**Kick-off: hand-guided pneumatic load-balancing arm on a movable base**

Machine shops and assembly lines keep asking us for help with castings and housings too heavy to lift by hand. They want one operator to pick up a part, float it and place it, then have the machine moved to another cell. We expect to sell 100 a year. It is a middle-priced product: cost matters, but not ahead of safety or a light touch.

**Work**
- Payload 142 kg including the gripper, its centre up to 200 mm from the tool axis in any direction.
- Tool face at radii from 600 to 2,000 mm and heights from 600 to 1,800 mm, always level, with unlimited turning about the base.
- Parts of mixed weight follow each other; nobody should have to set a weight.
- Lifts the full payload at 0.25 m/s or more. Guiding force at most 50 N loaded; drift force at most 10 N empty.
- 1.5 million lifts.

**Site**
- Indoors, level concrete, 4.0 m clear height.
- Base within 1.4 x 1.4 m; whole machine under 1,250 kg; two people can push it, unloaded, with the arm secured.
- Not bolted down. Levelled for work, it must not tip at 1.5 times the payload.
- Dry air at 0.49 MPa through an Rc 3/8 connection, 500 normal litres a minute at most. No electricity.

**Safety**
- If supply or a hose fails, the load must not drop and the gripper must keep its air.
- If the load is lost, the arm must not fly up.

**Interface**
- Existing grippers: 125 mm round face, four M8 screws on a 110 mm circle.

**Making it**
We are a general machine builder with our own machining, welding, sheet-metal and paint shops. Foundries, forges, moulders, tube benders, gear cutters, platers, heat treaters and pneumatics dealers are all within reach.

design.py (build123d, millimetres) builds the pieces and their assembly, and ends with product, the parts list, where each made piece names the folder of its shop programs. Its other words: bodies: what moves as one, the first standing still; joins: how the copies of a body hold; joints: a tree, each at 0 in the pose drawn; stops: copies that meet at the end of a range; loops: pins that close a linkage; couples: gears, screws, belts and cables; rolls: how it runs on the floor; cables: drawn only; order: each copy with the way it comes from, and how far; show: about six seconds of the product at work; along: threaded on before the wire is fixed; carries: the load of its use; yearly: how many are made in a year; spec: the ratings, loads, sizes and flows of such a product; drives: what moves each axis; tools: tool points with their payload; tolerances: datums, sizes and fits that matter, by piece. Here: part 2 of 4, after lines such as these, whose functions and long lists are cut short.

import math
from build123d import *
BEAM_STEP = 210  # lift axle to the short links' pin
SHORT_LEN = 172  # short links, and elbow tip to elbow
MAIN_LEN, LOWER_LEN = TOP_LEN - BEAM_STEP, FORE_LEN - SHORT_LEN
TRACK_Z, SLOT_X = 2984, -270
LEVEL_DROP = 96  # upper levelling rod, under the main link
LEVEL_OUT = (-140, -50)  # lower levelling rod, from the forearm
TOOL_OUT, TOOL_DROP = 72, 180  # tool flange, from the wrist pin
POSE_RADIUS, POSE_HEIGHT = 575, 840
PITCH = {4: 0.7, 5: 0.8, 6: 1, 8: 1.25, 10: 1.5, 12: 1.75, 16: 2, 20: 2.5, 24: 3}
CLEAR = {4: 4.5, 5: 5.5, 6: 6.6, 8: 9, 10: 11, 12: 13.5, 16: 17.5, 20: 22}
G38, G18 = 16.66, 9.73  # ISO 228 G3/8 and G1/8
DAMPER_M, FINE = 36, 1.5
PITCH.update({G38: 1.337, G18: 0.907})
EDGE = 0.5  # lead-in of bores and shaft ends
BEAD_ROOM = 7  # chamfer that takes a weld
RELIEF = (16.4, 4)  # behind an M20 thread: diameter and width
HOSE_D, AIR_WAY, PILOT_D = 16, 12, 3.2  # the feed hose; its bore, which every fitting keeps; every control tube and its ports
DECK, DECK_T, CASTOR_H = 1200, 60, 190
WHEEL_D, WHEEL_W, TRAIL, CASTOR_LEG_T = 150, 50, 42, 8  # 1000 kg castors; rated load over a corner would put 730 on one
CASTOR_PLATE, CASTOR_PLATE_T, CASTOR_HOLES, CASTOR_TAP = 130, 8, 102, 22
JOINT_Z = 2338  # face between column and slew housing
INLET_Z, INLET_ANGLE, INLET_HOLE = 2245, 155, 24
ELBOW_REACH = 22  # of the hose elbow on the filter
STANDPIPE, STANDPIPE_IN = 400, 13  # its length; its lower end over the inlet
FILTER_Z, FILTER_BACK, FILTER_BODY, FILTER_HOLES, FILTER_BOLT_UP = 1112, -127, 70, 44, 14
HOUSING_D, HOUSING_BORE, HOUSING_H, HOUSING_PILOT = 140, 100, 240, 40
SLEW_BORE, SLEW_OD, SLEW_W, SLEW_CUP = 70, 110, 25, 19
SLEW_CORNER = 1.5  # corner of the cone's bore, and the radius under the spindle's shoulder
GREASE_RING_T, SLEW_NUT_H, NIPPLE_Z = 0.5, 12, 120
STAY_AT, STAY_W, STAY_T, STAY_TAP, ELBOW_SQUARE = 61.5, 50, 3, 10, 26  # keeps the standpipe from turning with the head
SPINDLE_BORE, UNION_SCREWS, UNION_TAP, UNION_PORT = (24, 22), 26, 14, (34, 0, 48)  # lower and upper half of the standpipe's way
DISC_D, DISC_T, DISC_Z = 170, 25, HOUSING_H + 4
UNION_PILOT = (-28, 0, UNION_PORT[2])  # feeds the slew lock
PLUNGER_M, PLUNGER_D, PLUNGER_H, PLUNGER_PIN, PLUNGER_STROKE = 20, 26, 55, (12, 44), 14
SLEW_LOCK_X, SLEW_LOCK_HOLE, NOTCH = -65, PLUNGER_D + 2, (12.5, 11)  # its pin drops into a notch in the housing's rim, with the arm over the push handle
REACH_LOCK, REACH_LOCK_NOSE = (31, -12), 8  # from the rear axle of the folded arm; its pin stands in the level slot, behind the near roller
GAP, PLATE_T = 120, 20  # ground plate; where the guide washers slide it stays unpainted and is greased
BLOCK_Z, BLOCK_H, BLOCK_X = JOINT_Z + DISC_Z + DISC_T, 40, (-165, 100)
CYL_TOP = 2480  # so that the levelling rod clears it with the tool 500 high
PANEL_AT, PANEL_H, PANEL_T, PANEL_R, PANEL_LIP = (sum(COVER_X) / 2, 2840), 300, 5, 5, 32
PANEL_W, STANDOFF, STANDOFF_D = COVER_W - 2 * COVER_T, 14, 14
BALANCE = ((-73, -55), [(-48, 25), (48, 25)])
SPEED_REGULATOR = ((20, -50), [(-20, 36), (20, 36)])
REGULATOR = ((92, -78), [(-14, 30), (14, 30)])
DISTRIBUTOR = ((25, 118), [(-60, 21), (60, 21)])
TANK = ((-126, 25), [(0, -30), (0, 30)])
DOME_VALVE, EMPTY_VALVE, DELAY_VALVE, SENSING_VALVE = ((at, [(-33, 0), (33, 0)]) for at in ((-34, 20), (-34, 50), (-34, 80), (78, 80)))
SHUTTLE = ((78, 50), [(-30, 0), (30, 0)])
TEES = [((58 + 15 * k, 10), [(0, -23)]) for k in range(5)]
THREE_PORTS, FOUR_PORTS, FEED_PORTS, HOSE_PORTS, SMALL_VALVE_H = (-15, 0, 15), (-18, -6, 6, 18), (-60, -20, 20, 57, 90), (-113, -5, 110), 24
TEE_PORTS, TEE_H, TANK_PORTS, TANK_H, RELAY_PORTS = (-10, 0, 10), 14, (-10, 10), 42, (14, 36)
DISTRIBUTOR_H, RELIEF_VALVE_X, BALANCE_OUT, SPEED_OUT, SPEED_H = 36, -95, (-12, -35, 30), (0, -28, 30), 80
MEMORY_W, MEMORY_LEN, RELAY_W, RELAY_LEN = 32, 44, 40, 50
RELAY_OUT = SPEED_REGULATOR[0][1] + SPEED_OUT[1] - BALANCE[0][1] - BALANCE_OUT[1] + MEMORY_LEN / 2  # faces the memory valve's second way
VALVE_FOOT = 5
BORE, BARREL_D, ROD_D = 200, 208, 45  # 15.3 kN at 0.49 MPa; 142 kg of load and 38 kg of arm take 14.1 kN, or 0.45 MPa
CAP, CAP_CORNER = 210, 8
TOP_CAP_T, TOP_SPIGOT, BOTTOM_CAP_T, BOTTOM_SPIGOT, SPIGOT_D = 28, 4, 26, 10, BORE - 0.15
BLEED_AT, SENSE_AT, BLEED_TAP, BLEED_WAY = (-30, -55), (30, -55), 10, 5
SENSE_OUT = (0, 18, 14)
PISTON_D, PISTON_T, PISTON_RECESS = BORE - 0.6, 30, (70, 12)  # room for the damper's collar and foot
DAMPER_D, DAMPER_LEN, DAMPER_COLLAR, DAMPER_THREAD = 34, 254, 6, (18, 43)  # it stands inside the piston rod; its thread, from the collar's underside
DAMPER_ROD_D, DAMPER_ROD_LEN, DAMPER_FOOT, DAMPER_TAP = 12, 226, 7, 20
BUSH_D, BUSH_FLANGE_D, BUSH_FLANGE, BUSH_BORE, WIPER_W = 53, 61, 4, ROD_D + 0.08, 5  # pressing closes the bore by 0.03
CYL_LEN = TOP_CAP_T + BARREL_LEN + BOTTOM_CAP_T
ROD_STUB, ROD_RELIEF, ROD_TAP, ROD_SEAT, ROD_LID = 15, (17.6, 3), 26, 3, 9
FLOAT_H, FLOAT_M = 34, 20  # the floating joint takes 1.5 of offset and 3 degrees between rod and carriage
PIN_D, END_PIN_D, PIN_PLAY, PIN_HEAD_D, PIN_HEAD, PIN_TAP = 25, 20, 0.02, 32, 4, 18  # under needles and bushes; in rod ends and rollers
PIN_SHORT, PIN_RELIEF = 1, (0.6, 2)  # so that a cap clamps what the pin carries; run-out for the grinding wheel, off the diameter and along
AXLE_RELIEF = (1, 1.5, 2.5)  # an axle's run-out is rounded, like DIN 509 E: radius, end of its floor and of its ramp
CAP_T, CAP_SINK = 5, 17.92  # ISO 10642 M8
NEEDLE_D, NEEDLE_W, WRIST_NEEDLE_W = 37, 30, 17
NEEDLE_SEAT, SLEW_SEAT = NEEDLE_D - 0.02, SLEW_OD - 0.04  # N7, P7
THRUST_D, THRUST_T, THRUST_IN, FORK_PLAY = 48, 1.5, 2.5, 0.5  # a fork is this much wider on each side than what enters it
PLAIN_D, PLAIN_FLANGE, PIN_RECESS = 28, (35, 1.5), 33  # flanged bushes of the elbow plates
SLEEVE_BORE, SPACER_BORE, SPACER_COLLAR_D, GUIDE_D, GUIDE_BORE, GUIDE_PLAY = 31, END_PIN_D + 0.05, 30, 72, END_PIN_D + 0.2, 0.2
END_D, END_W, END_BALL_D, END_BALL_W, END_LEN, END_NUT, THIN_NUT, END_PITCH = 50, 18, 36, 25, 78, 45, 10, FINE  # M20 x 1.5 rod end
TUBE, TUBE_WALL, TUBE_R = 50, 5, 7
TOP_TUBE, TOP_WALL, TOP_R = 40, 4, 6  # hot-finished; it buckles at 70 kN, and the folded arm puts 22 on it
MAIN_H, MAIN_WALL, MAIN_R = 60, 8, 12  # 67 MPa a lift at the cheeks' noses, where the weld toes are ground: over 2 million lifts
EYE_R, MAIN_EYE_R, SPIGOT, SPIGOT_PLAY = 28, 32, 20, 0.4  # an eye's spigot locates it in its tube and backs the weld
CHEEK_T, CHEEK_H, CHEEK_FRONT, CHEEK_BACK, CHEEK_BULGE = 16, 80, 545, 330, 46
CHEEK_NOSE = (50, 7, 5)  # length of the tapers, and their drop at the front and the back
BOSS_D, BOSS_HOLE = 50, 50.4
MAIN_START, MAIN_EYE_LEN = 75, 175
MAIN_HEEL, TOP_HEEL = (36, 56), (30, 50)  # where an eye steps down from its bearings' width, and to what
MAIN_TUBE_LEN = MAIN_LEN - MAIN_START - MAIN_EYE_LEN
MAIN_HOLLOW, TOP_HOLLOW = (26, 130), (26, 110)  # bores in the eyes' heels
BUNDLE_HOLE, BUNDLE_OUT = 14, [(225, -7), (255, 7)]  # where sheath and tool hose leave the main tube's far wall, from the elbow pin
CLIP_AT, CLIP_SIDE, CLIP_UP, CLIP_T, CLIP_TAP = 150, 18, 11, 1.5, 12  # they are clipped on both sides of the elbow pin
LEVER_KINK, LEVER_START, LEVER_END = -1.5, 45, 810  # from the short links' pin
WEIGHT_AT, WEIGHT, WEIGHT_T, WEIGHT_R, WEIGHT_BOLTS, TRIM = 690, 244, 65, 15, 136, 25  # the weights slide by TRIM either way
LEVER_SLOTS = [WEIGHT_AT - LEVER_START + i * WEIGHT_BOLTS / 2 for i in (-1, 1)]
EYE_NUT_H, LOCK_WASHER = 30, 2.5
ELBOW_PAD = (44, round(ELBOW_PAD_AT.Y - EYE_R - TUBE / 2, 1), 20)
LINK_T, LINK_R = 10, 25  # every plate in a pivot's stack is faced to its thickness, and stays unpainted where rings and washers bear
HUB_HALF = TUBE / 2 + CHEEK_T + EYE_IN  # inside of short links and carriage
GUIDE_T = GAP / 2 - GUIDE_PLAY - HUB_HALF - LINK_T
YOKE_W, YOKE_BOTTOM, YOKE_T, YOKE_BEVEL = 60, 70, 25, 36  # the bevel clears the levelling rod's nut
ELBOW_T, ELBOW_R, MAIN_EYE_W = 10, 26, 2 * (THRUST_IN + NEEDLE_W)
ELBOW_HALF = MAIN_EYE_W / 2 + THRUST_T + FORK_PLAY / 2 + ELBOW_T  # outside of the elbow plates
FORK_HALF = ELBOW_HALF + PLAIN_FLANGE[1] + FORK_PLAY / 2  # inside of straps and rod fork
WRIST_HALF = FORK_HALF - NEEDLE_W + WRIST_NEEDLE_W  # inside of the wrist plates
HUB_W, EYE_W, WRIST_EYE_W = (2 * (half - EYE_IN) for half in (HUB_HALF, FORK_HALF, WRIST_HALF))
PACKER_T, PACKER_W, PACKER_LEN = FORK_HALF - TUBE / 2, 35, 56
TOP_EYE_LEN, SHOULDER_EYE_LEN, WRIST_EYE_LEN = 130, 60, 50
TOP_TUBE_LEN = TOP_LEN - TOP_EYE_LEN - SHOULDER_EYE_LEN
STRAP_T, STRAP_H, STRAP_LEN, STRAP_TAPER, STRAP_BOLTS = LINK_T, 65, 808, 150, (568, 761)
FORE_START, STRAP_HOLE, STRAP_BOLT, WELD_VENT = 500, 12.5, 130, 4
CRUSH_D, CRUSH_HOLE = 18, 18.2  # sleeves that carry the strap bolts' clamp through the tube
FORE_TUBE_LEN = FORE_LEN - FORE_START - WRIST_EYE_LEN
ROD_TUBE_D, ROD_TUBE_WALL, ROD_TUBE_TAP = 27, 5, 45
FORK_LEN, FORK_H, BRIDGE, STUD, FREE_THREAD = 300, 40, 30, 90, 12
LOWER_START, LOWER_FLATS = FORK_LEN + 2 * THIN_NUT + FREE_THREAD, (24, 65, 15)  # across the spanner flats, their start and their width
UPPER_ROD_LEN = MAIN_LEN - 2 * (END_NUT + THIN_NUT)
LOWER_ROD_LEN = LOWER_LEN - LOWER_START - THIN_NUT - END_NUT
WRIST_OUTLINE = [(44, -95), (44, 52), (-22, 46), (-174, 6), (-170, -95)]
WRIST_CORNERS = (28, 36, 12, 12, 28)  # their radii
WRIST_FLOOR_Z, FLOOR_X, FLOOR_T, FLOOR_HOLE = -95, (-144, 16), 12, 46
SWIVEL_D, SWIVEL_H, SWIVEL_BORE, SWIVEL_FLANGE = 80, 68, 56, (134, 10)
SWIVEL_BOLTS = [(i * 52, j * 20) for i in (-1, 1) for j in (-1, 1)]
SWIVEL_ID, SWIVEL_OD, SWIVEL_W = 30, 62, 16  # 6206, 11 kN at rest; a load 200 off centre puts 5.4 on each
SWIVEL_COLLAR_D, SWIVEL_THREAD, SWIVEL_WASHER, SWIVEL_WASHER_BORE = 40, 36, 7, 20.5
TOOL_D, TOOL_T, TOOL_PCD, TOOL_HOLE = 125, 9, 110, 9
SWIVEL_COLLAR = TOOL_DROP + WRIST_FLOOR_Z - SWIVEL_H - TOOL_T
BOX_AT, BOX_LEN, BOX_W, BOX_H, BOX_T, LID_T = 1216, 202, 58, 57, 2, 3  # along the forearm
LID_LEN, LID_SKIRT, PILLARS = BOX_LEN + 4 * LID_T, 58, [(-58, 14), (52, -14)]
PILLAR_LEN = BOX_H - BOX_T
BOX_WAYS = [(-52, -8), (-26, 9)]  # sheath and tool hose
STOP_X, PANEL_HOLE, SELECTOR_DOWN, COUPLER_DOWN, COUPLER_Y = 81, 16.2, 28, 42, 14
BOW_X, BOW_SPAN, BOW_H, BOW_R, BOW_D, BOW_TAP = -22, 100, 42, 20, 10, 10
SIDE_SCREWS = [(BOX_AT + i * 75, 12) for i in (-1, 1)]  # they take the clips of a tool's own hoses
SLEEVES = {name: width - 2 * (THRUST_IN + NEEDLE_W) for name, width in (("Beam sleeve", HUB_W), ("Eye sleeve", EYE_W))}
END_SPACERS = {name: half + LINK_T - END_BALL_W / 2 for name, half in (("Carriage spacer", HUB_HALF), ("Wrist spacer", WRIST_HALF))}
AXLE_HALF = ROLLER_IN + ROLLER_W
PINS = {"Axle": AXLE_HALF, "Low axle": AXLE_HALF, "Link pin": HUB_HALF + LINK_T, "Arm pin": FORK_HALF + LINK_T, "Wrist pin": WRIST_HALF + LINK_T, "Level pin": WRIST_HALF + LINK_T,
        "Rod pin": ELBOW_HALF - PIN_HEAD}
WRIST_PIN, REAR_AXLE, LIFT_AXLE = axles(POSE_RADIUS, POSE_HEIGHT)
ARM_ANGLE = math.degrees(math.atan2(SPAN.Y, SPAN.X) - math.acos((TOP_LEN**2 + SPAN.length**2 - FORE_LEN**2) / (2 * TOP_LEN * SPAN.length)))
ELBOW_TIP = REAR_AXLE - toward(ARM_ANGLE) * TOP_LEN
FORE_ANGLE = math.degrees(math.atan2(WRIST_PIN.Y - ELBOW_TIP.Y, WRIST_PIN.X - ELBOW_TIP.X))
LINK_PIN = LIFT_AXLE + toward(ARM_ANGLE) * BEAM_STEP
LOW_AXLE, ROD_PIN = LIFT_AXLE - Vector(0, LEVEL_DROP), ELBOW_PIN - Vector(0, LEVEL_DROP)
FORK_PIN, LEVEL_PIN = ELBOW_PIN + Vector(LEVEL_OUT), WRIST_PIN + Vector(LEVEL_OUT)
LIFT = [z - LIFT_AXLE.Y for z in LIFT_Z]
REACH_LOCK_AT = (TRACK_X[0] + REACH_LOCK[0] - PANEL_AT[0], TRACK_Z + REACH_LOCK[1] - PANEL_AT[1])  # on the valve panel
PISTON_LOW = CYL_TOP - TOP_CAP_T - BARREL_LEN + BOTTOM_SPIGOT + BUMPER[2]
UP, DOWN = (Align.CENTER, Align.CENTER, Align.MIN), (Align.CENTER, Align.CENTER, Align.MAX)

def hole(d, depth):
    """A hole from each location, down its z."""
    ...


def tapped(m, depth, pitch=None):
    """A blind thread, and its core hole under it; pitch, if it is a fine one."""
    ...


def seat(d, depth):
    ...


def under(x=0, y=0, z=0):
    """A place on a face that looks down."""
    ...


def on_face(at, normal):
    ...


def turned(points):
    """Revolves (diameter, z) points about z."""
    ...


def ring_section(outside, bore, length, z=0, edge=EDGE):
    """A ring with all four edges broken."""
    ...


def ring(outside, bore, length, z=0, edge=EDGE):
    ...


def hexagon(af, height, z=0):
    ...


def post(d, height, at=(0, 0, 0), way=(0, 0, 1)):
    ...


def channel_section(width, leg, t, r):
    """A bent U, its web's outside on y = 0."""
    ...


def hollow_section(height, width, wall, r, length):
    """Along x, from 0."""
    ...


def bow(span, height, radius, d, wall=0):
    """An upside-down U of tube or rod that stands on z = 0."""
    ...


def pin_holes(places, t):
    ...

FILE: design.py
# ---------------------------------------------------------------- Pivots
def pin(name, d):
    """Its head lies under z = 0. Under needles the cap seats on the pin's end and the fork keeps its play; in a rod end the cap clamps ball and spacers."""
    ground, length, d = d == PIN_D, 2 * PINS[name] - PIN_SHORT * (d != PIN_D), d - PIN_PLAY
    neck = [(d - PIN_RELIEF[0], 0), (d - PIN_RELIEF[0], PIN_RELIEF[1]), (d, PIN_RELIEF[1])] if ground else [(d, 0)]
    with BuildPart() as part:
        turned([(0, -PIN_HEAD), (PIN_HEAD_D - 2, -PIN_HEAD), (PIN_HEAD_D, 1 - PIN_HEAD), (PIN_HEAD_D, 0), *neck, (d, length - 2), (d - 1.6, length), (0, length)])
        with Locations((0, 0, length)):
            tapped(8, PIN_TAP)
    return part.part


def axle(middle, shoulders=()):
    """From its middle: a seat for a roller and a thread in each end. The root of each shoulder is rounded."""
    end, d = AXLE_HALF - PIN_SHORT / 2, END_PIN_D - PIN_PLAY
    half = [*middle, (d, end - 1), (d - 2, end), (0, end)]
    with BuildPart() as part:
        turned([(diameter, -z) for diameter, z in half[::-1]] + half)
        for z in shoulders:
            fillet(part.edges().filter_by(GeomType.CIRCLE).filter_by_position(Axis.Z, z, z).sort_by(SortBy.RADIUS)[0], AXLE_RELIEF[0])
        with Locations((0, 0, end), under(z=-end)):
            tapped(8, PIN_TAP)
    return part.part


def make_axle():
    d, journal, shoulder, (_, floor, ramp) = PIN_D - PIN_PLAY, END_PIN_D - PIN_PLAY, HUB_HALF + LINK_T, AXLE_RELIEF
    root = journal - PIN_RELIEF[0]
    return axle([(d, shoulder - 1.5), (d - 1, shoulder), (root, shoulder), (root, shoulder + floor), (journal, shoulder + ramp)], (-shoulder, shoulder))


def make_low_axle():
    return axle([])


def make_link_pin():
    return pin("Link pin", PIN_D)


def make_arm_pin():
    return pin("Arm pin", PIN_D)


def make_wrist_pin():
    return pin("Wrist pin", PIN_D)


def make_level_pin():
    return pin("Level pin", END_PIN_D)


def make_rod_pin():
    return pin("Rod pin", END_PIN_D)


def make_pin_cap():
    with BuildPart() as cap:
        turned([(CLEAR[8], 0), (PIN_HEAD_D, 0), (PIN_HEAD_D, CAP_T - 1), (PIN_HEAD_D - 2, CAP_T), (CAP_SINK, CAP_T), (CLEAR[8], CAP_T - (CAP_SINK - CLEAR[8]) / 2)])
    return cap.part


def sleeve(name):
    return ring(NEEDLE_D - 0.2, SLEEVE_BORE, SLEEVES[name], edge=0.3)


def make_beam_sleeve():
    return sleeve("Beam sleeve")


def make_eye_sleeve():
    return sleeve("Eye sleeve")


def make_thrust_ring():
    """Its spigot, under z = 0, is pressed into the eye and shuts the bearing in."""
    d, bore = NEEDLE_SEAT + 0.06, PIN_D + 0.5
    with BuildPart() as part:
        turned([(bore, -THRUST_IN), (d - 0.6, -THRUST_IN), (d, 0.3 - THRUST_IN), (d, 0), (THRUST_D, 0), (THRUST_D, THRUST_T - EDGE), (THRUST_D - 2, THRUST_T),
                (bore + 1, THRUST_T), (bore, THRUST_T - EDGE)])
    return part.part


def end_spacer(name):
    return ring(PIN_D - PIN_PLAY, SPACER_BORE, END_SPACERS[name], edge=0.3)


def make_carriage_spacer():
    return end_spacer("Carriage spacer")


def make_wrist_spacer():
    return end_spacer("Wrist spacer")


def make_elbow_spacer():
    """Its pilot, over z = 0, is pressed into the elbow plate."""
    d, bore, low, top = PIN_D + 0.04, SPACER_BORE, END_BALL_W / 2 + ELBOW_T - ELBOW_HALF, ELBOW_T - PIN_HEAD - 0.5
    with BuildPart() as spacer:
        turned([(bore + 1, low), (PIN_D, low), (SPACER_COLLAR_D, low + 2.5), (SPACER_COLLAR_D, 0), (d, 0), (d, top - EDGE), (d - 1, top), (bore + 1, top), (bore, top - EDGE), (bore, low + EDGE)])
    return spacer.part


def make_swivel_sleeve():
    return ring(SWIVEL_COLLAR_D - 1, SWIVEL_ID + 0.2, SWIVEL_H - 2 * SWIVEL_W, edge=0.3)


def make_swivel_washer():
    return ring(SWIVEL_COLLAR_D - 1, SWIVEL_WASHER_BORE, SWIVEL_WASHER, edge=0.3)


def make_guide_washer():
    return ring(GUIDE_D, GUIDE_BORE, GUIDE_T)


def eye_outline(length, radius):
    with BuildSketch() as outline:
        Circle(radius)
        Rectangle(length, 2 * radius, align=(Align.MIN, Align.CENTER))
    return outline.sketch


def spigot_outline(length, tube):
    """tube: height, width, wall and corner radius."""
    height, width, wall, r = tube
    with BuildSketch(Plane.YZ.offset(length)) as outline:
        RectangleRounded(height - 2 * wall - SPIGOT_PLAY, width - 2 * wall - SPIGOT_PLAY, r - wall + 1)
    return outline.sketch


def neck_outline(length, tube):
    """The tube's outside, one wall's thickness short of its end."""
    height, width, wall, r = tube
    with BuildSketch(Plane.YZ.offset(length - wall)) as outline:
        RectangleRounded(height, width, r)
    return outline.sketch


def needle_seat(width):
    """One bore for both bearings, made in one pass once the link is welded."""
    with Locations((0, 0, width / 2), under(z=-width / 2)):
        seat(NEEDLE_SEAT, width)


def eye(length, radius, width, tube, hollow=None, heel=None, bevel=None):
    """A link's end about z; its heel, at +x, is welded to the tube. heel: its start and width, if it is the thinner part. bevel: the groove for a butt weld."""
    neck = tube[2] if bevel else 0
    with BuildPart() as part:
        extrude(eye_outline(length - neck, radius), width / 2, both=True)
        if heel:
            with Locations(*[(heel[0], 0, k * (heel[1] + width) / 2) for k in (-1, 1)]):
                Box(length, 2 * radius, width, align=(Align.MIN, Align.CENTER, Align.CENTER), mode=Mode.SUBTRACT)
        if bevel:  # the weld fills it
            extrude(neck_outline(length, tube), neck, dir=(1, 0, 0))
            chamfer(part.faces().sort_by(Axis.X)[-1].edges(), bevel)
        extrude(spigot_outline(length, tube), SPIGOT, dir=(1, 0, 0))
        if length > CLIP_AT:
            with Locations(under(CLIP_AT, CLIP_SIDE, -heel[1] / 2)):
                tapped(6, CLIP_TAP)
        needle_seat(width)
        if hollow:
            with Locations(on_face((length + SPIGOT, 0, 0), (1, 0, 0))):
                hole(*hollow)
    return part.part


TOP_SECTION, FORE_SECTION, MAIN_SECTION = (TOP_TUBE, TOP_TUBE, TOP_WALL, TOP_R), (TUBE, TUBE, TUBE_WALL, TUBE_R), (MAIN_H, TUBE, MAIN_WALL, MAIN_R)
EYES = {
    "Top eye": (TOP_EYE_LEN, EYE_R, EYE_W, TOP_SECTION, TOP_HOLLOW, TOP_HEEL),
    "Shoulder eye": (SHOULDER_EYE_LEN, EYE_R, HUB_W, TOP_SECTION),
    "Wrist eye": (WRIST_EYE_LEN, EYE_R, WRIST_EYE_W, FORE_SECTION),
    "Main eye": (MAIN_EYE_LEN, MAIN_EYE_R, MAIN_EYE_W, MAIN_SECTION, MAIN_HOLLOW, MAIN_HEEL, BEAD_ROOM),
}


def make_top_eye():
    return eye(*EYES["Top eye"])


def make_shoulder_eye():
    return eye(*EYES["Shoulder eye"])


def make_wrist_eye():
    return eye(*EYES["Wrist eye"])


def make_main_eye():
    return eye(*EYES["Main eye"])


def make_main_boss():
    with BuildPart() as boss:
        Cylinder(BOSS_D / 2, HUB_W)
        chamfer(boss.edges().filter_by(GeomType.CIRCLE), EDGE)
        needle_seat(HUB_W)
    return boss.part


# ---------------------------------------------------------------- Links
def make_main_tube():
    with BuildPart() as tube:
        hollow_section(*MAIN_SECTION, MAIN_TUBE_LEN)
        with Locations(*[under(x - MAIN_EYE_LEN, y, -TUBE / 2) for x, y in BUNDLE_OUT]):
            hole(BUNDLE_HOLE, MAIN_WALL + 1)
    return tube.part


def make_main_cheek():
    half, (nose, front, back) = CHEEK_H / 2, CHEEK_NOSE
    upper = [(CHEEK_BACK, half - back), (CHEEK_BACK - nose, half), (nose, half), (nose / 2, CHEEK_BULGE), (-nose / 2, CHEEK_BULGE), (-nose, half), (nose - CHEEK_FRONT, half), (-CHEEK_FRONT, half - front)]
    with BuildPart() as cheek:
        with BuildSketch() as outline:
            Polygon(*upper, *[(x, -y) for x, y in upper[::-1]], align=None)
            fillet(outline.vertices(), 8)
            with Locations((0, 0), (BEAM_STEP, 0)):
                Circle(BOSS_HOLE / 2, mode=Mode.SUBTRACT)
        extrude(amount=CHEEK_T)
    return cheek.part


def lever_slots():
    with BuildSketch() as slots:
        with Locations(*[(x, 0) for x in LEVER_SLOTS]):
            SlotCenterToCenter(2 * TRIM, CLEAR[12])
    return slots.sketch


def make_lever():
    with BuildPart() as lever:
        hollow_section(*FORE_SECTION, LEVER_END - LEVER_START)
        extrude(lever_slots(), TUBE / 2, both=True, mode=Mode.SUBTRACT)
    return lever.part


def make_elbow_pad():
    with BuildPart() as pad:
        Box(*ELBOW_PAD, align=(Align.CENTER, Align.MIN, Align.MIN))
    return pad.part


def make_counterweight():
    with BuildPart() as weight:
        with BuildSketch():
            RectangleRounded(WEIGHT, WEIGHT, WEIGHT_R, rotation=45)
        extrude(amount=WEIGHT_T)
        with Locations(*[(i * WEIGHT_BOLTS / 2, 0, WEIGHT_T) for i in (-1, 1)]):
            hole(CLEAR[12], WEIGHT_T)
    return weight.part


def make_short_link():
    with BuildPart() as link:
        with BuildSketch():
            with Locations((SHORT_LEN / 2, 0)):
                SlotCenterToCenter(SHORT_LEN, 2 * LINK_R)
        extrude(amount=LINK_T)
        pin_holes([(0, 0), (SHORT_LEN, 0)], LINK_T)
    return link.part


def make_top_tube():
    with BuildPart() as tube:
        hollow_section(*TOP_SECTION, TOP_TUBE_LEN)
        with Locations(on_face((TOP_TUBE_LEN - TOP_TUBE, -TOP_TUBE / 2, 0), (0, -1, 0))):  # weld vent
            hole(WELD_VENT, TOP_WALL + 1)
    return tube.part


def make_forearm_strap():
    half = STRAP_H / 2
    with BuildPart() as strap:
        with BuildSketch() as outline:
            Polygon((0, -LINK_R), (STRAP_TAPER, -half), (STRAP_LEN, -half), (STRAP_LEN, half), (STRAP_TAPER, half), (0, LINK_R), align=None)
            fillet(outline.vertices().group_by(Axis.X)[-1], 6)
            Circle(LINK_R)
        extrude(amount=STRAP_T)
        pin_holes([(0, 0), (SHORT_LEN, 0)], STRAP_T)
        with Locations(*[(x, 0, STRAP_T) for x in STRAP_BOLTS]):
            hole(STRAP_HOLE, STRAP_T)
        with Locations((SHORT_LEN + CLIP_AT, -CLIP_SIDE, STRAP_T)):
            hole(6, STRAP_T)
    return strap.part


def make_packer():
    with BuildPart() as packer:
        Box(PACKER_LEN, PACKER_W, PACKER_T, align=UP)
        with Locations((0, 0, PACKER_T)):
            hole(CLEAR[12], PACKER_T)
    return packer.part


def make_crush_sleeve():
    return ring(CRUSH_D, STRAP_HOLE, TUBE, edge=0.3)


def make_forearm_tube():
    box = BOX_AT - FORE_START
    with BuildPart() as tube:
        hollow_section(*FORE_SECTION, FORE_TUBE_LEN)
        with Locations(*[(x - FORE_START, 0, TUBE / 2) for x in STRAP_BOLTS]):
            hole(CRUSH_HOLE, TUBE)
        for d, places in ((5, PILLARS), (BUNDLE_HOLE, BOX_WAYS)):
            with Locations(*[on_face((box + x, TUBE / 2, -y), (0, 1, 0)) for x, y in places]):
                hole(d, TUBE_WALL + 1)
        with Locations(*[(x - FORE_START, y, TUBE / 2) for x, y in SIDE_SCREWS]):
            hole(5, TUBE_WALL + 1)
    return tube.part


def elbow_corners(side):
    """Side -1 is the mirrored plate."""
    return [(0, 0), (LEVEL_OUT[0], side * LEVEL_OUT[1]), (0, -side * LEVEL_DROP)]


def elbow_plate(side):
    """Its outside is z = ELBOW_T."""
    corners = elbow_corners(side)
    with BuildPart() as plate:
        with BuildSketch():
            Polygon(*corners[::side], align=None)
            offset(amount=ELBOW_R)
        extrude(amount=ELBOW_T, dir=(0, 0, 1))
        with Locations(*[(x, y, ELBOW_T) for x, y in corners[:2]]):
            seat(PLAIN_D, ELBOW_T)
        with Locations((*corners[2], ELBOW_T)):
            hole(PIN_RECESS, PIN_HEAD)
        with Locations((*corners[2], ELBOW_T - PIN_HEAD)):
            hole(PIN_D, ELBOW_T)
    return plate.part


def make_near_elbow_plate():
    return elbow_plate(1)


def make_far_elbow_plate():
    return elbow_plate(-1)


def levelling_rod(length, first_pitch):
    Cylinder(ROD_TUBE_D / 2, length, align=UP)
    with Locations(under()):
        hole(ROD_TUBE_D - 2 * ROD_TUBE_WALL, length)
        tapped(20, ROD_TUBE_TAP, first_pitch)
    with Locations((0, 0, length)):
        tapped(20, ROD_TUBE_TAP, END_PITCH)


def make_upper_rod():
    with BuildPart() as rod:
        levelling_rod(UPPER_ROD_LEN, END_PITCH)
    return rod.part


def make_lower_rod():
    """Coarse at the fork, fine at the wrist: a turn changes its length by 1, and four turns either way set the flange level."""
    af, start, width = LOWER_FLATS
    with BuildPart() as rod:
        levelling_rod(LOWER_ROD_LEN, PITCH[20])
        with Locations(*[(0, j * (af + ROD_TUBE_D) / 2, start) for j in (-1, 1)]):
            Box(ROD_TUBE_D, ROD_TUBE_D, width, align=UP, mode=Mode.SUBTRACT)
    return rod.part


def make_fork_bar():
    with BuildPart() as bar:
        with BuildSketch():
            Circle(FORK_H / 2)
            Rectangle(FORK_LEN, FORK_H, align=(Align.MIN, Align.CENTER))
        extrude(amount=LINK_T)
        pin_holes([(0, 0)], LINK_T)
    return bar.part


def make_fork_bridge():
    with BuildPart() as bridge:
        Box(FORK_H, 2 * FORK_HALF, BRIDGE, align=UP)
        with Locations((0, 0, BRIDGE)):
            hole(20, BRIDGE)
    return bridge.part


# ---------------------------------------------------------------- Wrist
def make_wrist_plate():
    with BuildPart() as plate:
        with BuildSketch() as outline:
            Polygon(*WRIST_OUTLINE, align=None)
            for corner, r in zip(WRIST_OUTLINE, WRIST_CORNERS):
                fillet(outline.vertices().sort_by_distance((*corner, 0))[0], r)
        extrude(amount=LINK_T)
        pin_holes([(0, 0), LEVEL_OUT], LINK_T)
    return plate.part


def make_wrist_floor():
    with BuildPart() as floor:
        with BuildSketch():
            with Locations((sum(FLOOR_X) / 2 + TOOL_OUT, 0)):
                Rectangle(FLOOR_X[1] - FLOOR_X[0], 2 * WRIST_HALF)
            Circle(FLOOR_HOLE / 2, mode=Mode.SUBTRACT)
        extrude(amount=FLOOR_T)
        with Locations(*[(x, y, FLOOR_T) for x, y in SWIVEL_BOLTS]):
            hole(10, FLOOR_T)
    return floor.part


def make_swivel_housing():
    """Its flange is as wide as the wrist."""
    top, bore, (flange, t) = SWIVEL_H - SWIVEL_W, SWIVEL_OD - 0.015, SWIVEL_FLANGE  # M7
    with BuildPart() as housing:
        turned([(SWIVEL_OD + 1, 0), (SWIVEL_D - 4, 0), (SWIVEL_D, 2), (SWIVEL_D, SWIVEL_H - t), (flange, SWIVEL_H - t), (flange, SWIVEL_H), (SWIVEL_OD + 1, SWIVEL_H),
                (bore, SWIVEL_H - EDGE), (bore, top), (SWIVEL_BORE, top), (SWIVEL_BORE, SWIVEL_W), (bore, SWIVEL_W), (bore, EDGE)])
        Box(flange, 2 * (WRIST_HALF + LINK_T), SWIVEL_H, align=UP, mode=Mode.INTERSECT)
        with Locations(*[(x, y, SWIVEL_H) for x, y in SWIVEL_BOLTS]):
            hole(CLEAR[10], t)
    return housing.part


def make_swivel_spindle():
    """z = 0 is the top of the tool flange."""
    stub, shaft = SWIVEL_ID - 0.05, SWIVEL_COLLAR + SWIVEL_H - 0.5
    top = shaft + SWIVEL_THREAD
    with BuildPart() as spindle:
        turned([(0, 1 - TOOL_T), (stub - 1, 1 - TOOL_T), (stub, 1.5 - TOOL_T), (stub, 0), (SWIVEL_COLLAR_D, 0), (SWIVEL_COLLAR_D, SWIVEL_COLLAR), (SWIVEL_ID, SWIVEL_COLLAR),
                (SWIVEL_ID, shaft - EDGE), (SWIVEL_ID - 1, shaft), (RELIEF[0], shaft), (RELIEF[0], shaft + RELIEF[1]), (20, shaft + RELIEF[1]), (20, top - 1.8), (RELIEF[0], top), (0, top)])
    return spindle.part


def make_tool_flange():
    with BuildPart() as flange:
        turned(ring_section(TOOL_D, SWIVEL_ID, TOOL_T))
        with Locations((0, 0, TOOL_T)), PolarLocations(TOOL_PCD / 2, 4):
            hole(TOOL_HOLE, TOOL_T)
    return flange.part


def make_control_box():
    with BuildPart() as box:
        extrude(Plane.YZ * channel_section(BOX_W, BOX_H, BOX_T, BOX_T), BOX_LEN / 2, both=True)
        for x, y, d in BOX_HOLES:
            with Locations(under(x, y)):
                hole(d, BOX_T)
    return box.part


def make_control_lid():
    """Its face on z = 0, its ends toward +z."""
    with BuildPart() as lid:
        extrude(Plane.XZ * channel_section(LID_LEN, LID_SKIRT, LID_T, LID_T), BOX_W / 2, both=True)
        for x, y, d in LID_HOLES:
            with Locations(under(x, y)):
                hole(d, LID_T)
        for end, y, down, d in SKIRT_HOLES:
            with Locations(on_face((end * LID_LEN / 2, y, down), (end, 0, 0))):
                hole(d, LID_T)
    return lid.part


BOX_HOLES = [(x, y, CLEAR[5]) for x, y in PILLARS] + [(x, y, BUNDLE_HOLE) for x, y in BOX_WAYS]
LID_HOLES = [(x, -y, CLEAR[5]) for x, y in PILLARS] + [(BOW_X + i * BOW_SPAN / 2, 0, CLEAR[5]) for i in (-1, 1)] + [(STOP_X, 0, PANEL_HOLE)]
SKIRT_HOLES = [(-1, 0, SELECTOR_DOWN, PANEL_HOLE)] + [(1, j * COUPLER_Y, COUPLER_DOWN, PANEL_HOLE) for j in (-1, 1)]


def make_control_bow():
    with BuildPart() as handle:
        bow(BOW_SPAN, BOW_H, BOW_R, BOW_D)
        with Locations(*[under(i * BOW_SPAN / 2) for i in (-1, 1)]):
            tapped(5, BOW_TAP)
    return handle.part


# ---------------------------------------------------------------- Standard parts
HEX = {10: (16, 6.4), 12: (18, 7.5), 16: (24, 10), 20: (30, 12.5), 24: (36, 15)}  # across flats, head height
WASHER = {12: (13, 24, 2.5), 16: (17, 30, 3), 20: (21, 37, 3)}
SOCKET = {5: (8.5, 4), 6: (10, 5), 10: (16, 8), 12: (18, 10), 16: (24, 14)}  # head diameter, key


def shank(m, length):
    turned([(0, -length), (m - 1.2, -length), (m, 0.6 - length), (m, 0), (0, 0)])


def key_socket(af, top, depth):
    with BuildSketch(Plane.XY.offset(top)) as outline:
        RegularPolygon(af / 2, 6, major_radius=False)
    extrude(outline.sketch, depth, dir=(0, 0, -1), mode=Mode.SUBTRACT)


def hex_bolt(m, length):
    with BuildPart() as bolt:
        hexagon(*HEX[m])
        shank(m, length)
    return bolt.part


def cap_screw(m, length):
    with BuildPart() as screw:
        Cylinder(SOCKET[m][0] / 2, m, align=UP)
        shank(m, length)
        key_socket(SOCKET[m][1], m, 0.55 * m)
    return screw.part


def sunk_screw():
    with BuildPart() as screw:
        turned([(0, -20), (6.4, -20), (8, -19.2), (8, -4.96), (CAP_SINK, 0), (0, 0)])
        key_socket(5, 0, 3.5)
    return screw.part


def set_screw(m, length):
    with BuildPart() as screw:
        shank(m, length)
        key_socket(m / 2, 0, 0.6 * m)
    return screw.part


def button_screw(length):
    with BuildPart() as screw:
        turned([(0, 0), (9.5, 0), (9.5, 0.4), (8.6, 1.1), (4, 2.75), (0, 2.75)])
        shank(5, length)
        key_socket(3, 2.75, 1.6)
    return screw.part


def nut(m, height, af=None, collar=0):
    with BuildPart() as part:
        hexagon(af or HEX[m][0], height)
        if collar:
            post(1.35 * m, collar, (0, 0, height))
        with Locations((0, 0, height + collar)):
            hole(m, height + collar)
    return part.part


def washer(m):
    return ring(WASHER[m][1], WASHER[m][0], WASHER[m][2], edge=0.1)


def dowel():
    with BuildPart() as part:
        turned([(0, 0), (8, 0), (10.012, 1), (10.012, 29), (8, 30), (0, 30)])
    return part.part


def stud():
    with BuildPart() as part:
        shank(20, STUD)
    return part.part


def o_ring(bore, cord):
    with BuildPart() as part:
        Torus((bore + cord) / 2, cord / 2)
    return part.part


def eye_nut():
    with BuildPart() as part:
        Torus(21, 6, rotation=(90, 0, 0))
        with Locations((0, 0, -EYE_NUT_H)):
            Cone(15, 11, 15, align=UP)
        with Locations(under(z=-EYE_NUT_H)):
            hole(12, 18)
    return part.part


def rod_end():
    with BuildPart() as part:
        Cylinder(END_D / 2, END_W)
        post(END_W - 1, 14, (21, 0, 0), (1, 0, 0))
        post(20, END_LEN - 32, (32, 0, 0), (1, 0, 0))
        Sphere(END_BALL_D / 2 + 0.02, mode=Mode.SUBTRACT)
    return part.part


def rod_end_ball():
    with BuildPart() as part:
        Sphere(END_BALL_D / 2)
        Cylinder(END_BALL_D, END_BALL_W, mode=Mode.INTERSECT)
        Cylinder(END_PIN_D / 2, END_BALL_W, mode=Mode.SUBTRACT)
    return part.part


def bearing_cup(outside, race, width):
    """Outer ring of a tapered roller bearing, its back on z = 0."""
    with BuildPart() as part:
        turned([(race[0], 0), (outside - 1.6, 0), (outside, 0.8), (outside, width), (race[1], width)])
    return part.part


def bearing_cone(bore, race, cup, width):
    """Inner ring with its rollers."""
    with BuildPart() as part:
        turned([(bore, 0), (race[0] - 0.02, 0), (race[1] - 0.02, cup), (race[1] - 4, cup), (race[1] - 6, width), (bore + 2 * SLEW_CORNER, width), (bore, width - SLEW_CORNER)])
    return part.part


def grease_ring():
    """Clamped under the inner ring, on z = 0; its lip runs on the outer ring."""
    lip, t = SLEW_W - SLEW_CUP - 0.05, GREASE_RING_T
    with BuildPart() as part:
        turned([(SLEW_BORE + 0.1, -t), (104, -t), (108, lip), (107, lip), (103, 0), (SLEW_BORE + 0.1, 0)])
    return part.part


def grease_nipple():
    with BuildPart() as part:
        shank(6, 5.5)
        hexagon(7, 3)
        turned([(0, 3), (4.4, 3), (4.4, 6), (6.5, 7.5), (4, 10), (0, 10)])
    return part.part


def plain_bush():
    """Its flange lies on z = 0."""
    d, bore, (flange, t) = PLAIN_D + 0.05, PIN_D + 0.04, PLAIN_FLANGE
    with BuildPart() as part:
        turned([(bore, -ELBOW_T), (d - 1, -ELBOW_T), (d, 1 - ELBOW_T), (d, 0), (flange, 0), (flange, t), (bore + 2, t), (bore, t - 1)])
    return part.part


def rod_wiper():
    with BuildPart() as part:
        turned([(ROD_D + 2, -WIPER_W), (BUSH_D + 0.1, -WIPER_W), (BUSH_D + 0.1, 0), (ROD_D + 3, 0), (ROD_D - 0.5, 2), (ROD_D - 0.5, 0)])
    return part.part


def damper_body():
    """z = 0 is the underside of its collar."""
    (start, end), neck = DAMPER_THREAD, DAMPER_M - 0.05
    with BuildPart() as part:
        hexagon(46, DAMPER_COLLAR)
        turned([(0, 1), (neck, 1), (neck, start), (DAMPER_M, start), (DAMPER_M, end - 1), (DAMPER_D, end), (DAMPER_D, DAMPER_LEN - 1), (DAMPER_D - 2, DAMPER_LEN), (0, DAMPER_LEN)])
        with Locations(under()):
            hole(DAMPER_ROD_D + 0.06, DAMPER_ROD_LEN + 4)
    return part.part


def damper_rod():
    with BuildPart() as part:
        shank(12, DAMPER_TAP - 2)
        hexagon(22, DAMPER_FOOT)
        post(DAMPER_ROD_D, DAMPER_ROD_LEN, (0, 0, DAMPER_FOOT))
    return part.part


def floating_joint():
    with BuildPart() as part:
        hexagon(41, FLOAT_H - 8)
        hexagon(32, 8, FLOAT_H - 8)
        post(FLOAT_M, 20, (0, 0, FLOAT_H))
        with Locations(under()):
            hole(FLOAT_M, ROD_STUB + 2)
    return part.part


def plunger(nose):
    """Its shoulder is z = 0."""
    with BuildPart() as part:
        shank(PLUNGER_M, nose)
        post(PLUNGER_D, PLUNGER_H - 12)
        hexagon(22, 12, PLUNGER_H - 12)
        post(8, 10, (0, 0, PLUNGER_H))
        with Locations(under(z=-nose)):
            hole(PLUNGER_PIN[0] + 0.06, PLUNGER_PIN[1])
    return part.part


def plunger_pin():
    d, length = PLUNGER_PIN
    with BuildPart() as part:
        turned([(0, 0), (d - 2, 0), (d, 1), (d, length), (0, length)])
    return part.part


def tube_clip():
    with BuildPart() as part:
        with BuildSketch(Plane.YZ):
            with Locations((CLIP_SIDE, CLIP_UP)):
                Circle(CLIP_UP)
            with Locations((-7, 0)):
                Rectangle(CLIP_SIDE + 7, CLIP_T, align=(Align.MIN, Align.MIN))
            with Locations((CLIP_SIDE, CLIP_UP)):
                Circle(CLIP_UP - CLIP_T, mode=Mode.SUBTRACT)
        extrude(amount=7, both=True)
        with Locations(under()):
            hole(CLEAR[6], CLIP_T)
    return part.part


def castor_plate():
    with BuildSketch(Plane.XY.offset(CASTOR_H - CASTOR_PLATE_T)) as plate:
        RectangleRounded(CASTOR_PLATE, CASTOR_PLATE, 12)
        with GridLocations(CASTOR_HOLES, CASTOR_HOLES, 2, 2):
            Circle(CLEAR[10] / 2, mode=Mode.SUBTRACT)
    extrude(plate.sketch, CASTOR_PLATE_T, dir=(0, 0, 1))


def castor_legs(top, trail):
    axle = (-trail, 0, WHEEL_D / 2)
    with BuildSketch(Plane.XZ) as leg:
        Polygon((-trail - 24, WHEEL_D / 2), (-trail + 24, WHEEL_D / 2), (38, top), (-38, top), align=None)
        with Locations((-trail, WHEEL_D / 2)):
            Circle(24)
    for y in (-28 - CASTOR_LEG_T, 28):
        extrude(Pos(0, y, 0) * leg.sketch, CASTOR_LEG_T, dir=(0, 1, 0))
    with Locations(on_face(axle, (0, 1, 0))):
        Cylinder(10, 82)


def rigid_castor():
    with BuildPart() as part:
        castor_plate()
        castor_legs(CASTOR_H - CASTOR_PLATE_T, 0)
    return part.part


def swivel_plate():
    with BuildPart() as part:
        castor_plate()
        post(96, 10, (0, 0, CASTOR_H - CASTOR_PLATE_T), (0, 0, -1))
        post(40, 24, (0, 0, CASTOR_H - CASTOR_PLATE_T), (0, 0, -1))
    return part.part

def swivel_fork():
    top = CASTOR_H - CASTOR_PLATE_T - 10
    with BuildPart() as part:
        castor_legs(top - 14, TRAIL)
        post(106, 14, (0, 0, top), (0, 0, -1))
        with Locations((0, 0, top)):
            hole(40.1, 14)
    return part.part


def wheel():
    r, w = WHEEL_D, WHEEL_W / 2
    half = [(20.1, 27.8), (44, 27.8), (48, 17), (108, 17), (114, w), (r - 8, w), (r, w - 4)]
    with BuildPart() as part:
        turned([(d, -z) for d, z in half] + half[::-1])
    return part.part


def filter_regulator():
    half = FILTER_BODY / 2
    with BuildPart() as part:
        Box(FILTER_BODY, FILTER_BODY, 50)
        chamfer(part.edges().filter_by(Axis.Z), 5)
        turned([(0, -190), (10, -190), (12, -172), (20, -170), (22, -155), (50, -150), (66, -128), (66, -25), (56, -25), (56, 25), (50, 44), (42, 44), (42, 48), (48, 48), (46, 82), (40, 86), (0, 86)])
        post(16, 30, (-half, 0, -18), (-1, 0, 0))
        post(46, 32, (-half - 28, 0, -18), (-1, 0, 0))  # gauge
        with Locations(*[on_face((-half, i * FILTER_HOLES / 2, FILTER_BOLT_UP), (-1, 0, 0)) for i in (-1, 1)]):
            hole(CLEAR[5], FILTER_BODY)
        with Locations(*[on_face((0, i * half, -6), (0, i, 0)) for i in (-1, 1)]):
            hole(G38, 12)
        with Locations(on_face((0, half, -6), (0, 1, 0))):
            hole(AIR_WAY, FILTER_BODY)
    return part.part


def inlet_valve():
    with BuildPart() as part:
        hexagon(24, 52)
        shank(G38, 10)
        post(10, 20.2, (0, 0, 26), (0, 1, 0))
        post(14, 3, (0, 20.2, 26), (0, 1, 0))
        with Locations((0, 0, 52)):
            hole(G38, 12)  # Rc 3/8 air inlet
            hole(AIR_WAY, 62)
    return part.part


def inlet_lever():
    with BuildPart() as part:
        with BuildSketch():
            with Locations((20, 0)):
                SlotCenterToCenter(40, 16)
            Circle(5.05, mode=Mode.SUBTRACT)
        extrude(amount=6)
    return part.part


def elbow_fitting():
    reach = ELBOW_REACH
    with BuildPart() as part:
        shank(G38, 9)
        post(G38, reach)
        hexagon(22, 8, reach - 22)
        post(22, 25, (0, 0, reach - 14))
        post(20, 30, (0, 0, reach), (1, 0, 0))
        with Locations(under(z=-9)):
            hole(AIR_WAY, reach + 12)
        with Locations(on_face((30, 0, reach), (1, 0, 0))):
            hole(AIR_WAY, 33)
    return part.part


def pipe_elbow():
    with BuildPart() as part:
        with Locations((0, 0, -13)):
            Box(ELBOW_SQUARE, ELBOW_SQUARE, STANDPIPE_IN + 23, align=UP)
        post(20, 30, way=(1, 0, 0))
        with Locations((0, 0, STANDPIPE_IN + 10)):
            hole(G38, 12)
            hole(AIR_WAY, STANDPIPE_IN + 15)
        with Locations(on_face((30, 0, 0), (1, 0, 0))):
            hole(AIR_WAY, 32)
    return part.part


def standpipe():
    with BuildPart() as part:
        turned([(AIR_WAY, 0), (G38, 0), (G38, 14), (17.3, 14), (17.3, STANDPIPE - 14), (G38, STANDPIPE - 14), (G38, STANDPIPE), (AIR_WAY, STANDPIPE)])
    return part.part


def union_stem():
    """z = 0 is the spindle's top."""
    with BuildPart() as part:
        hexagon(22, STANDOFF - 2, 1)
        post(20, 27, (0, 0, STANDOFF - 1))
        post(28, 8, (0, 0, STANDOFF + 6))  # its bearing, on which the standpipe hangs
        with Locations(under(z=1)):
            hole(G38, 11)
            hole(AIR_WAY, 40)
    return part.part


def union_body():
    reach, _, port = UNION_PORT
    with BuildPart() as part:
        with BuildSketch(Plane.XY.offset(STANDOFF)):
            SlotCenterToCenter(2 * UNION_SCREWS, 16, rotation=90)
            with Locations(*[(0, j * UNION_SCREWS) for j in (-1, 1)]):
                Circle(CLEAR[6] / 2, mode=Mode.SUBTRACT)
        extrude(amount=5)
        post(36, 46, (0, 0, STANDOFF))
        post(20, reach, (0, 0, port), (1, 0, 0))
        post(8, 12, UNION_PILOT, (1, 0, 0))
        with Locations(under(z=STANDOFF)):
            hole(20.06, 26.05)
            hole(AIR_WAY, port - STANDOFF + 5)
        with Locations(under(z=STANDOFF + 5.98)):
            hole(28.06, 8.04)
        with Locations(on_face(UNION_PORT, (1, 0, 0))):
            hole(AIR_WAY, reach + 3)
    return part.part


def grommet(outside, bore, length):
    with BuildPart() as part:
        turned([(bore, -length), (outside + 0.2, -length), (outside + 0.2, 0), (outside + 8, 0), (outside + 6, 3), (bore, 3)])
    return part.part


def blocking_valve():
    with BuildPart() as part:
        shank(G38, 10)
        hexagon(24, 6)
        post(28, 26, (0, 0, 6))
        hexagon(22, 12, 32)
        post(20, 34, (0, 0, 19), (1, 0, 0))
        post(10, 8, (0, 0, 44))
        with Locations(under(z=-10)):
            hole(AIR_WAY, 32)
        with Locations(on_face((34, 0, 19), (1, 0, 0))):
            hole(AIR_WAY, 37)
    return part.part


def breather():
    with BuildPart() as part:
        shank(G38, 9)
        hexagon(22, 5)
        turned([(0, 5), (20, 5), (16, 22), (0, 22)])
        with Locations(under(z=-9)):
            hole(AIR_WAY, 27)
    return part.part


def sensing_elbow():
    _, out, height = SENSE_OUT
    with BuildPart() as part:
        shank(G18, 7)
        hexagon(13, 6)
        post(10, height + 5)
        post(8, out, (0, 0, height), (0, 1, 0))
    return part.part


def bleed_valve():
    with BuildPart() as part:
        shank(G18, 8)
        hexagon(14, 22)
        post(6, 8.2, (0, 0, 22))
        with Locations(under(z=-8)):
            hole(4, 20)
    return part.part


def bleed_knob():
    with BuildPart() as part:
        Box(26, 10, 8, align=UP)
        with Locations(under()):
            hole(6.1, 8)
    return part.part


def relief_valve():
    with BuildPart() as part:
        shank(G38, 10)
        hexagon(22, 10)
        turned([(0, 10), (20, 10), (20, 42), (14, 48), (0, 48)])
    return part.part


def valve_body(size, holes, front=()):
    """A valve's block on its foot, with push-in ports on its front."""
    Box(*size, align=UP)
    with BuildSketch() as foot:
        for x, y in holes:
            SlotCenterPoint((x / 2, y / 2), (x, y), 13)
        with Locations(*holes):
            Circle(CLEAR[5] / 2, mode=Mode.SUBTRACT)
    extrude(foot.sketch, VALVE_FOOT, dir=(0, 0, 1))
    for x in front:
        post(10, 10, (x, 0, size[2]))


def balance_valve():
    with BuildPart() as part:
        valve_body((70, 70, 60), BALANCE[1])
        post(64, 34, (0, 0, 60))
        post(10, 10, (0, 0, 94))
        post(22, 10, (-15, 35, 30), (0, 1, 0))
        with Locations(on_face(BALANCE_OUT, (0, -1, 0))):
            hole(G38, 12)
        post(20, 42, (-35, -10, 30), (-1, 0, 0))  # silencer
    return part.part


def memory_valve():
    """Screwed into the balance valve's outlet. The cylinder's hose leaves its other end, and the relay valve's enters its side."""
    with BuildPart() as part:
        shank(G38, 10)
        Box(MEMORY_W, MEMORY_W, MEMORY_LEN, align=UP)
        post(22, 10, (0, 0, MEMORY_LEN))
        post(22, 10, (MEMORY_W / 2, 0, MEMORY_LEN / 2), (1, 0, 0))
        post(10, 10, (0, MEMORY_W / 2, MEMORY_LEN / 2), (0, 1, 0))
    return part.part


def speed_regulator():
    _, side, height = SPEED_OUT
    with BuildPart() as part:
        valve_body((-2 * side, -2 * side, SPEED_H - 24), SPEED_REGULATOR[1])
        post(52, SPEED_H)
        post(10, 10, (0, 14, SPEED_H))
        post(14, 12, (0, -4, SPEED_H))  # sets the bias
        post(22, 10, (0, -side, height), (0, 1, 0))
        with Locations(on_face(SPEED_OUT, (0, -1, 0))):
            hole(G38, 12)
    return part.part


def relay_valve():
    """Screwed into the speed regulator's outlet."""
    with BuildPart() as part:
        shank(G38, 10)
        Box(RELAY_W, RELAY_W, RELAY_LEN, align=UP)
        post(22, 10, (-RELAY_W / 2, 0, RELAY_OUT), (-1, 0, 0))
        post(20, 20, (0, 0, RELAY_LEN))  # exhaust throttle
        for z in RELAY_PORTS:
            post(10, 10, (0, RELAY_W / 2, z), (0, 1, 0))
    return part.part


def memory_tank():
    with BuildPart() as part:
        valve_body((20, 20, VALVE_FOOT), TANK[1])
        post(44, TANK_H)
        for y in TANK_PORTS:
            post(10, 10, (0, y, TANK_H))
    return part.part


def tee():
    with BuildPart() as part:
        valve_body((9, 30, TEE_H), TEES[0][1])
        for y in TEE_PORTS:
            post(8, 10, (0, y, TEE_H))
    return part.part


def regulator():
    with BuildPart() as part:
        valve_body((42, 42, 42), REGULATOR[1])
        for z in (18, 34):
            post(10, 10, (0, 21, z), (0, 1, 0))
        post(26, 22, (0, -21, 21), (0, -1, 0))
        post(34, 30, (0, -43, 21), (0, -1, 0))
        post(40, 22, (0, 0, 42))  # gauge
    return part.part


def distributor():
    with BuildPart() as part:
        valve_body((250, 26, DISTRIBUTOR_H), DISTRIBUTOR[1], FEED_PORTS)
        for x in HOSE_PORTS:
            post(22, 10, (x, -13, 22), (0, -1, 0))
        with Locations((RELIEF_VALVE_X, 0, DISTRIBUTOR_H)):
            hole(G38, 12)
    return part.part


def pilot_valve(ports):
    with BuildPart() as part:
        valve_body((50, 26, SMALL_VALVE_H), SENSING_VALVE[1], ports)
    return part.part


def shuttle_valve():
    with BuildPart() as part:
        valve_body((44, 22, SMALL_VALVE_H), SHUTTLE[1], THREE_PORTS)
    return part.part


def hand_valve():
    """z = 0 lies under the lid."""
    with BuildPart() as part:
        Box(30, 30, 30, align=DOWN)
        post(16, 10)
        for x in (-10, 0, 10):
            post(7, 6, (x, 0, -30), (0, 0, -1))
        with Locations((0, 0, 10)):
            hole(8.1, 22)
    return part.part


def selector_knob():
    with BuildPart() as part:
        post(8, 22, way=(0, 0, -1))
        post(18, 5)
        with Locations((4, 0, 5)):
            Box(26, 6, 9, align=UP)
    return part.part


def stop_button():
    with BuildPart() as part:
        turned([(0, -18), (8, -18), (8, 4), (28, 4), (28, 10), (20, 14), (0, 15)])
    return part.part


def tool_coupler():
    with BuildPart() as part:
        turned([(6, -10), (16, -10), (16, 0), (21, 0), (21, 8), (24, 8), (24, 26), (18, 30), (6, 30)])
    return part.part


def pillar():
    with BuildPart() as part:
        hexagon(8, PILLAR_LEN)
        shank(5, 7)
        with Locations((0, 0, PILLAR_LEN)):
            hole(5, 12)
    return part.part


def slew_nut():
    with BuildPart() as part:
        turned(ring_section(92, SLEW_BORE, SLEW_NUT_H))
        with PolarLocations(46, 4):
            Box(7, 8, SLEW_NUT_H, align=UP, mode=Mode.SUBTRACT)
    return part.part


# ---------------------------------------------------------------- Places
def frame(at, angle=0):
    """The arm's plane at (x, z): x along the link, z toward the near side."""
    x, z, *_ = at
    return Pos(x, 0, z) * Rot(90, 0, 0) * Rot(0, 0, angle)


FLIP, ALONG = Rot(180, 0, 0), Rot(0, 90, 0)


def pair(place, z):
    """Near and far side, both facing outward."""
    return [place * Pos(0, 0, z), place * FLIP * Pos(0, 0, z)]


def plates(place, inside, t):
    return [place * Pos(0, 0, inside), place * Pos(0, 0, -inside - t)]


def round_column(r, z, t, flip=False):
    return [Rot(0, 0, a) * Pos(r, 0, z) * Rot(-90 if flip else 90, 0, 0) * Pos(0, 0, -t / 2) for a in (0, 90, 180, 270)]


def circle(pcd, z):
    return [Rot(0, 0, a) * Pos(pcd / 2, 0, z) for a in (45, 135, 225, 315)]


SLEW = Pos(0, 0, JOINT_Z)
HEAD = frame((0, TRACK_Z))
PANEL = frame(PANEL_AT) * Pos(0, 0, GAP / 2 + PLATE_T + STANDOFF)
VALVES = PANEL * Pos(0, 0, PANEL_T)
CYLINDER = Pos(SLOT_X, 0, CYL_TOP)
CYLINDER_FOOT = CYLINDER * Pos(0, 0, -CYL_LEN)
PISTON = Pos(SLOT_X, 0, PISTON_LOW - LIFT[0])
DAMPER = PISTON * Pos(0, 0, PISTON_RECESS[1] - DAMPER_COLLAR)
BLEED, SENSE = CYLINDER_FOOT * under(*BLEED_AT), CYLINDER_FOOT * under(*SENSE_AT)
YOKE = Pos(SLOT_X, 0, LOW_AXLE.Y - YOKE_BOTTOM)
MAIN, TOP, SHORT = frame(LIFT_AXLE, ARM_ANGLE), frame(ELBOW_TIP, ARM_ANGLE), frame(REAR_AXLE, FORE_ANGLE)
LEVER = frame(LINK_PIN, ARM_ANGLE + LEVER_KINK)
FORE, UPPER, LOWER = frame(ELBOW_TIP, FORE_ANGLE), frame(ROD_PIN, ARM_ANGLE), frame(FORK_PIN, FORE_ANGLE)
ROD_ENDS = [UPPER * Pos(MAIN_LEN, 0) * Rot(0, 0, 180), UPPER, LOWER * Pos(LOWER_LEN, 0) * Rot(0, 0, 180)]
BOX = FORE * Pos(BOX_AT, TUBE / 2) * Rot(-90, 0, 0)
LID = BOX * Pos(0, 0, BOX_H + LID_T)
TOOL = Pos(-POSE_RADIUS, 0, POSE_HEIGHT)
SWIVEL = TOOL * Pos(0, 0, TOOL_T + SWIVEL_COLLAR)
FILTER = Pos(FILTER_BACK - FILTER_BODY / 2, 0, FILTER_Z)
FILTER_IN = FILTER * Pos(0, -FILTER_BODY / 2, -6) * Rot(90, 0, 0)
FILTER_OUT = FILTER * Pos(0, FILTER_BODY / 2, -6) * Rot(-90, 0, 0) * Rot(0, 0, -90)
INLET = Pos(0, 0, INLET_Z) * Rot(0, 0, INLET_ANGLE)
HOUSING = SLEW * Rot(0, 0, INLET_ANGLE)
STAY_PILLARS = [HOUSING * under(0, j * STAY_AT, -HOUSING_PILOT) for j in (-1, 1)]
UNION = Pos(0, 0, BLOCK_Z + BLOCK_H)
PORT = CYLINDER_FOOT * Pos(0, -CAP / 2, BOTTOM_CAP_T / 2) * Rot(90, 0, 0) * Rot(0, 0, 45)
MEMORY = VALVES * Pos(*BALANCE[0]) * Pos(BALANCE_OUT) * Rot(90, 0, 0)
RELAY = VALVES * Pos(*SPEED_REGULATOR[0]) * Pos(SPEED_OUT) * Rot(90, 0, 0)
LOCKS = [(Pos(SLEW_LOCK_X, 0, BLOCK_Z), DISC_T), (VALVES * Pos(*REACH_LOCK_AT), REACH_LOCK_NOSE)]  # shoulder, and length of the nose
LOCK_PINS = [place * Pos(0, 0, -nose) for place, nose in LOCKS]
SELECTOR_AT = LID * Pos(-LID_LEN / 2, 0, -SELECTOR_DOWN) * Rot(0, -90, 0)
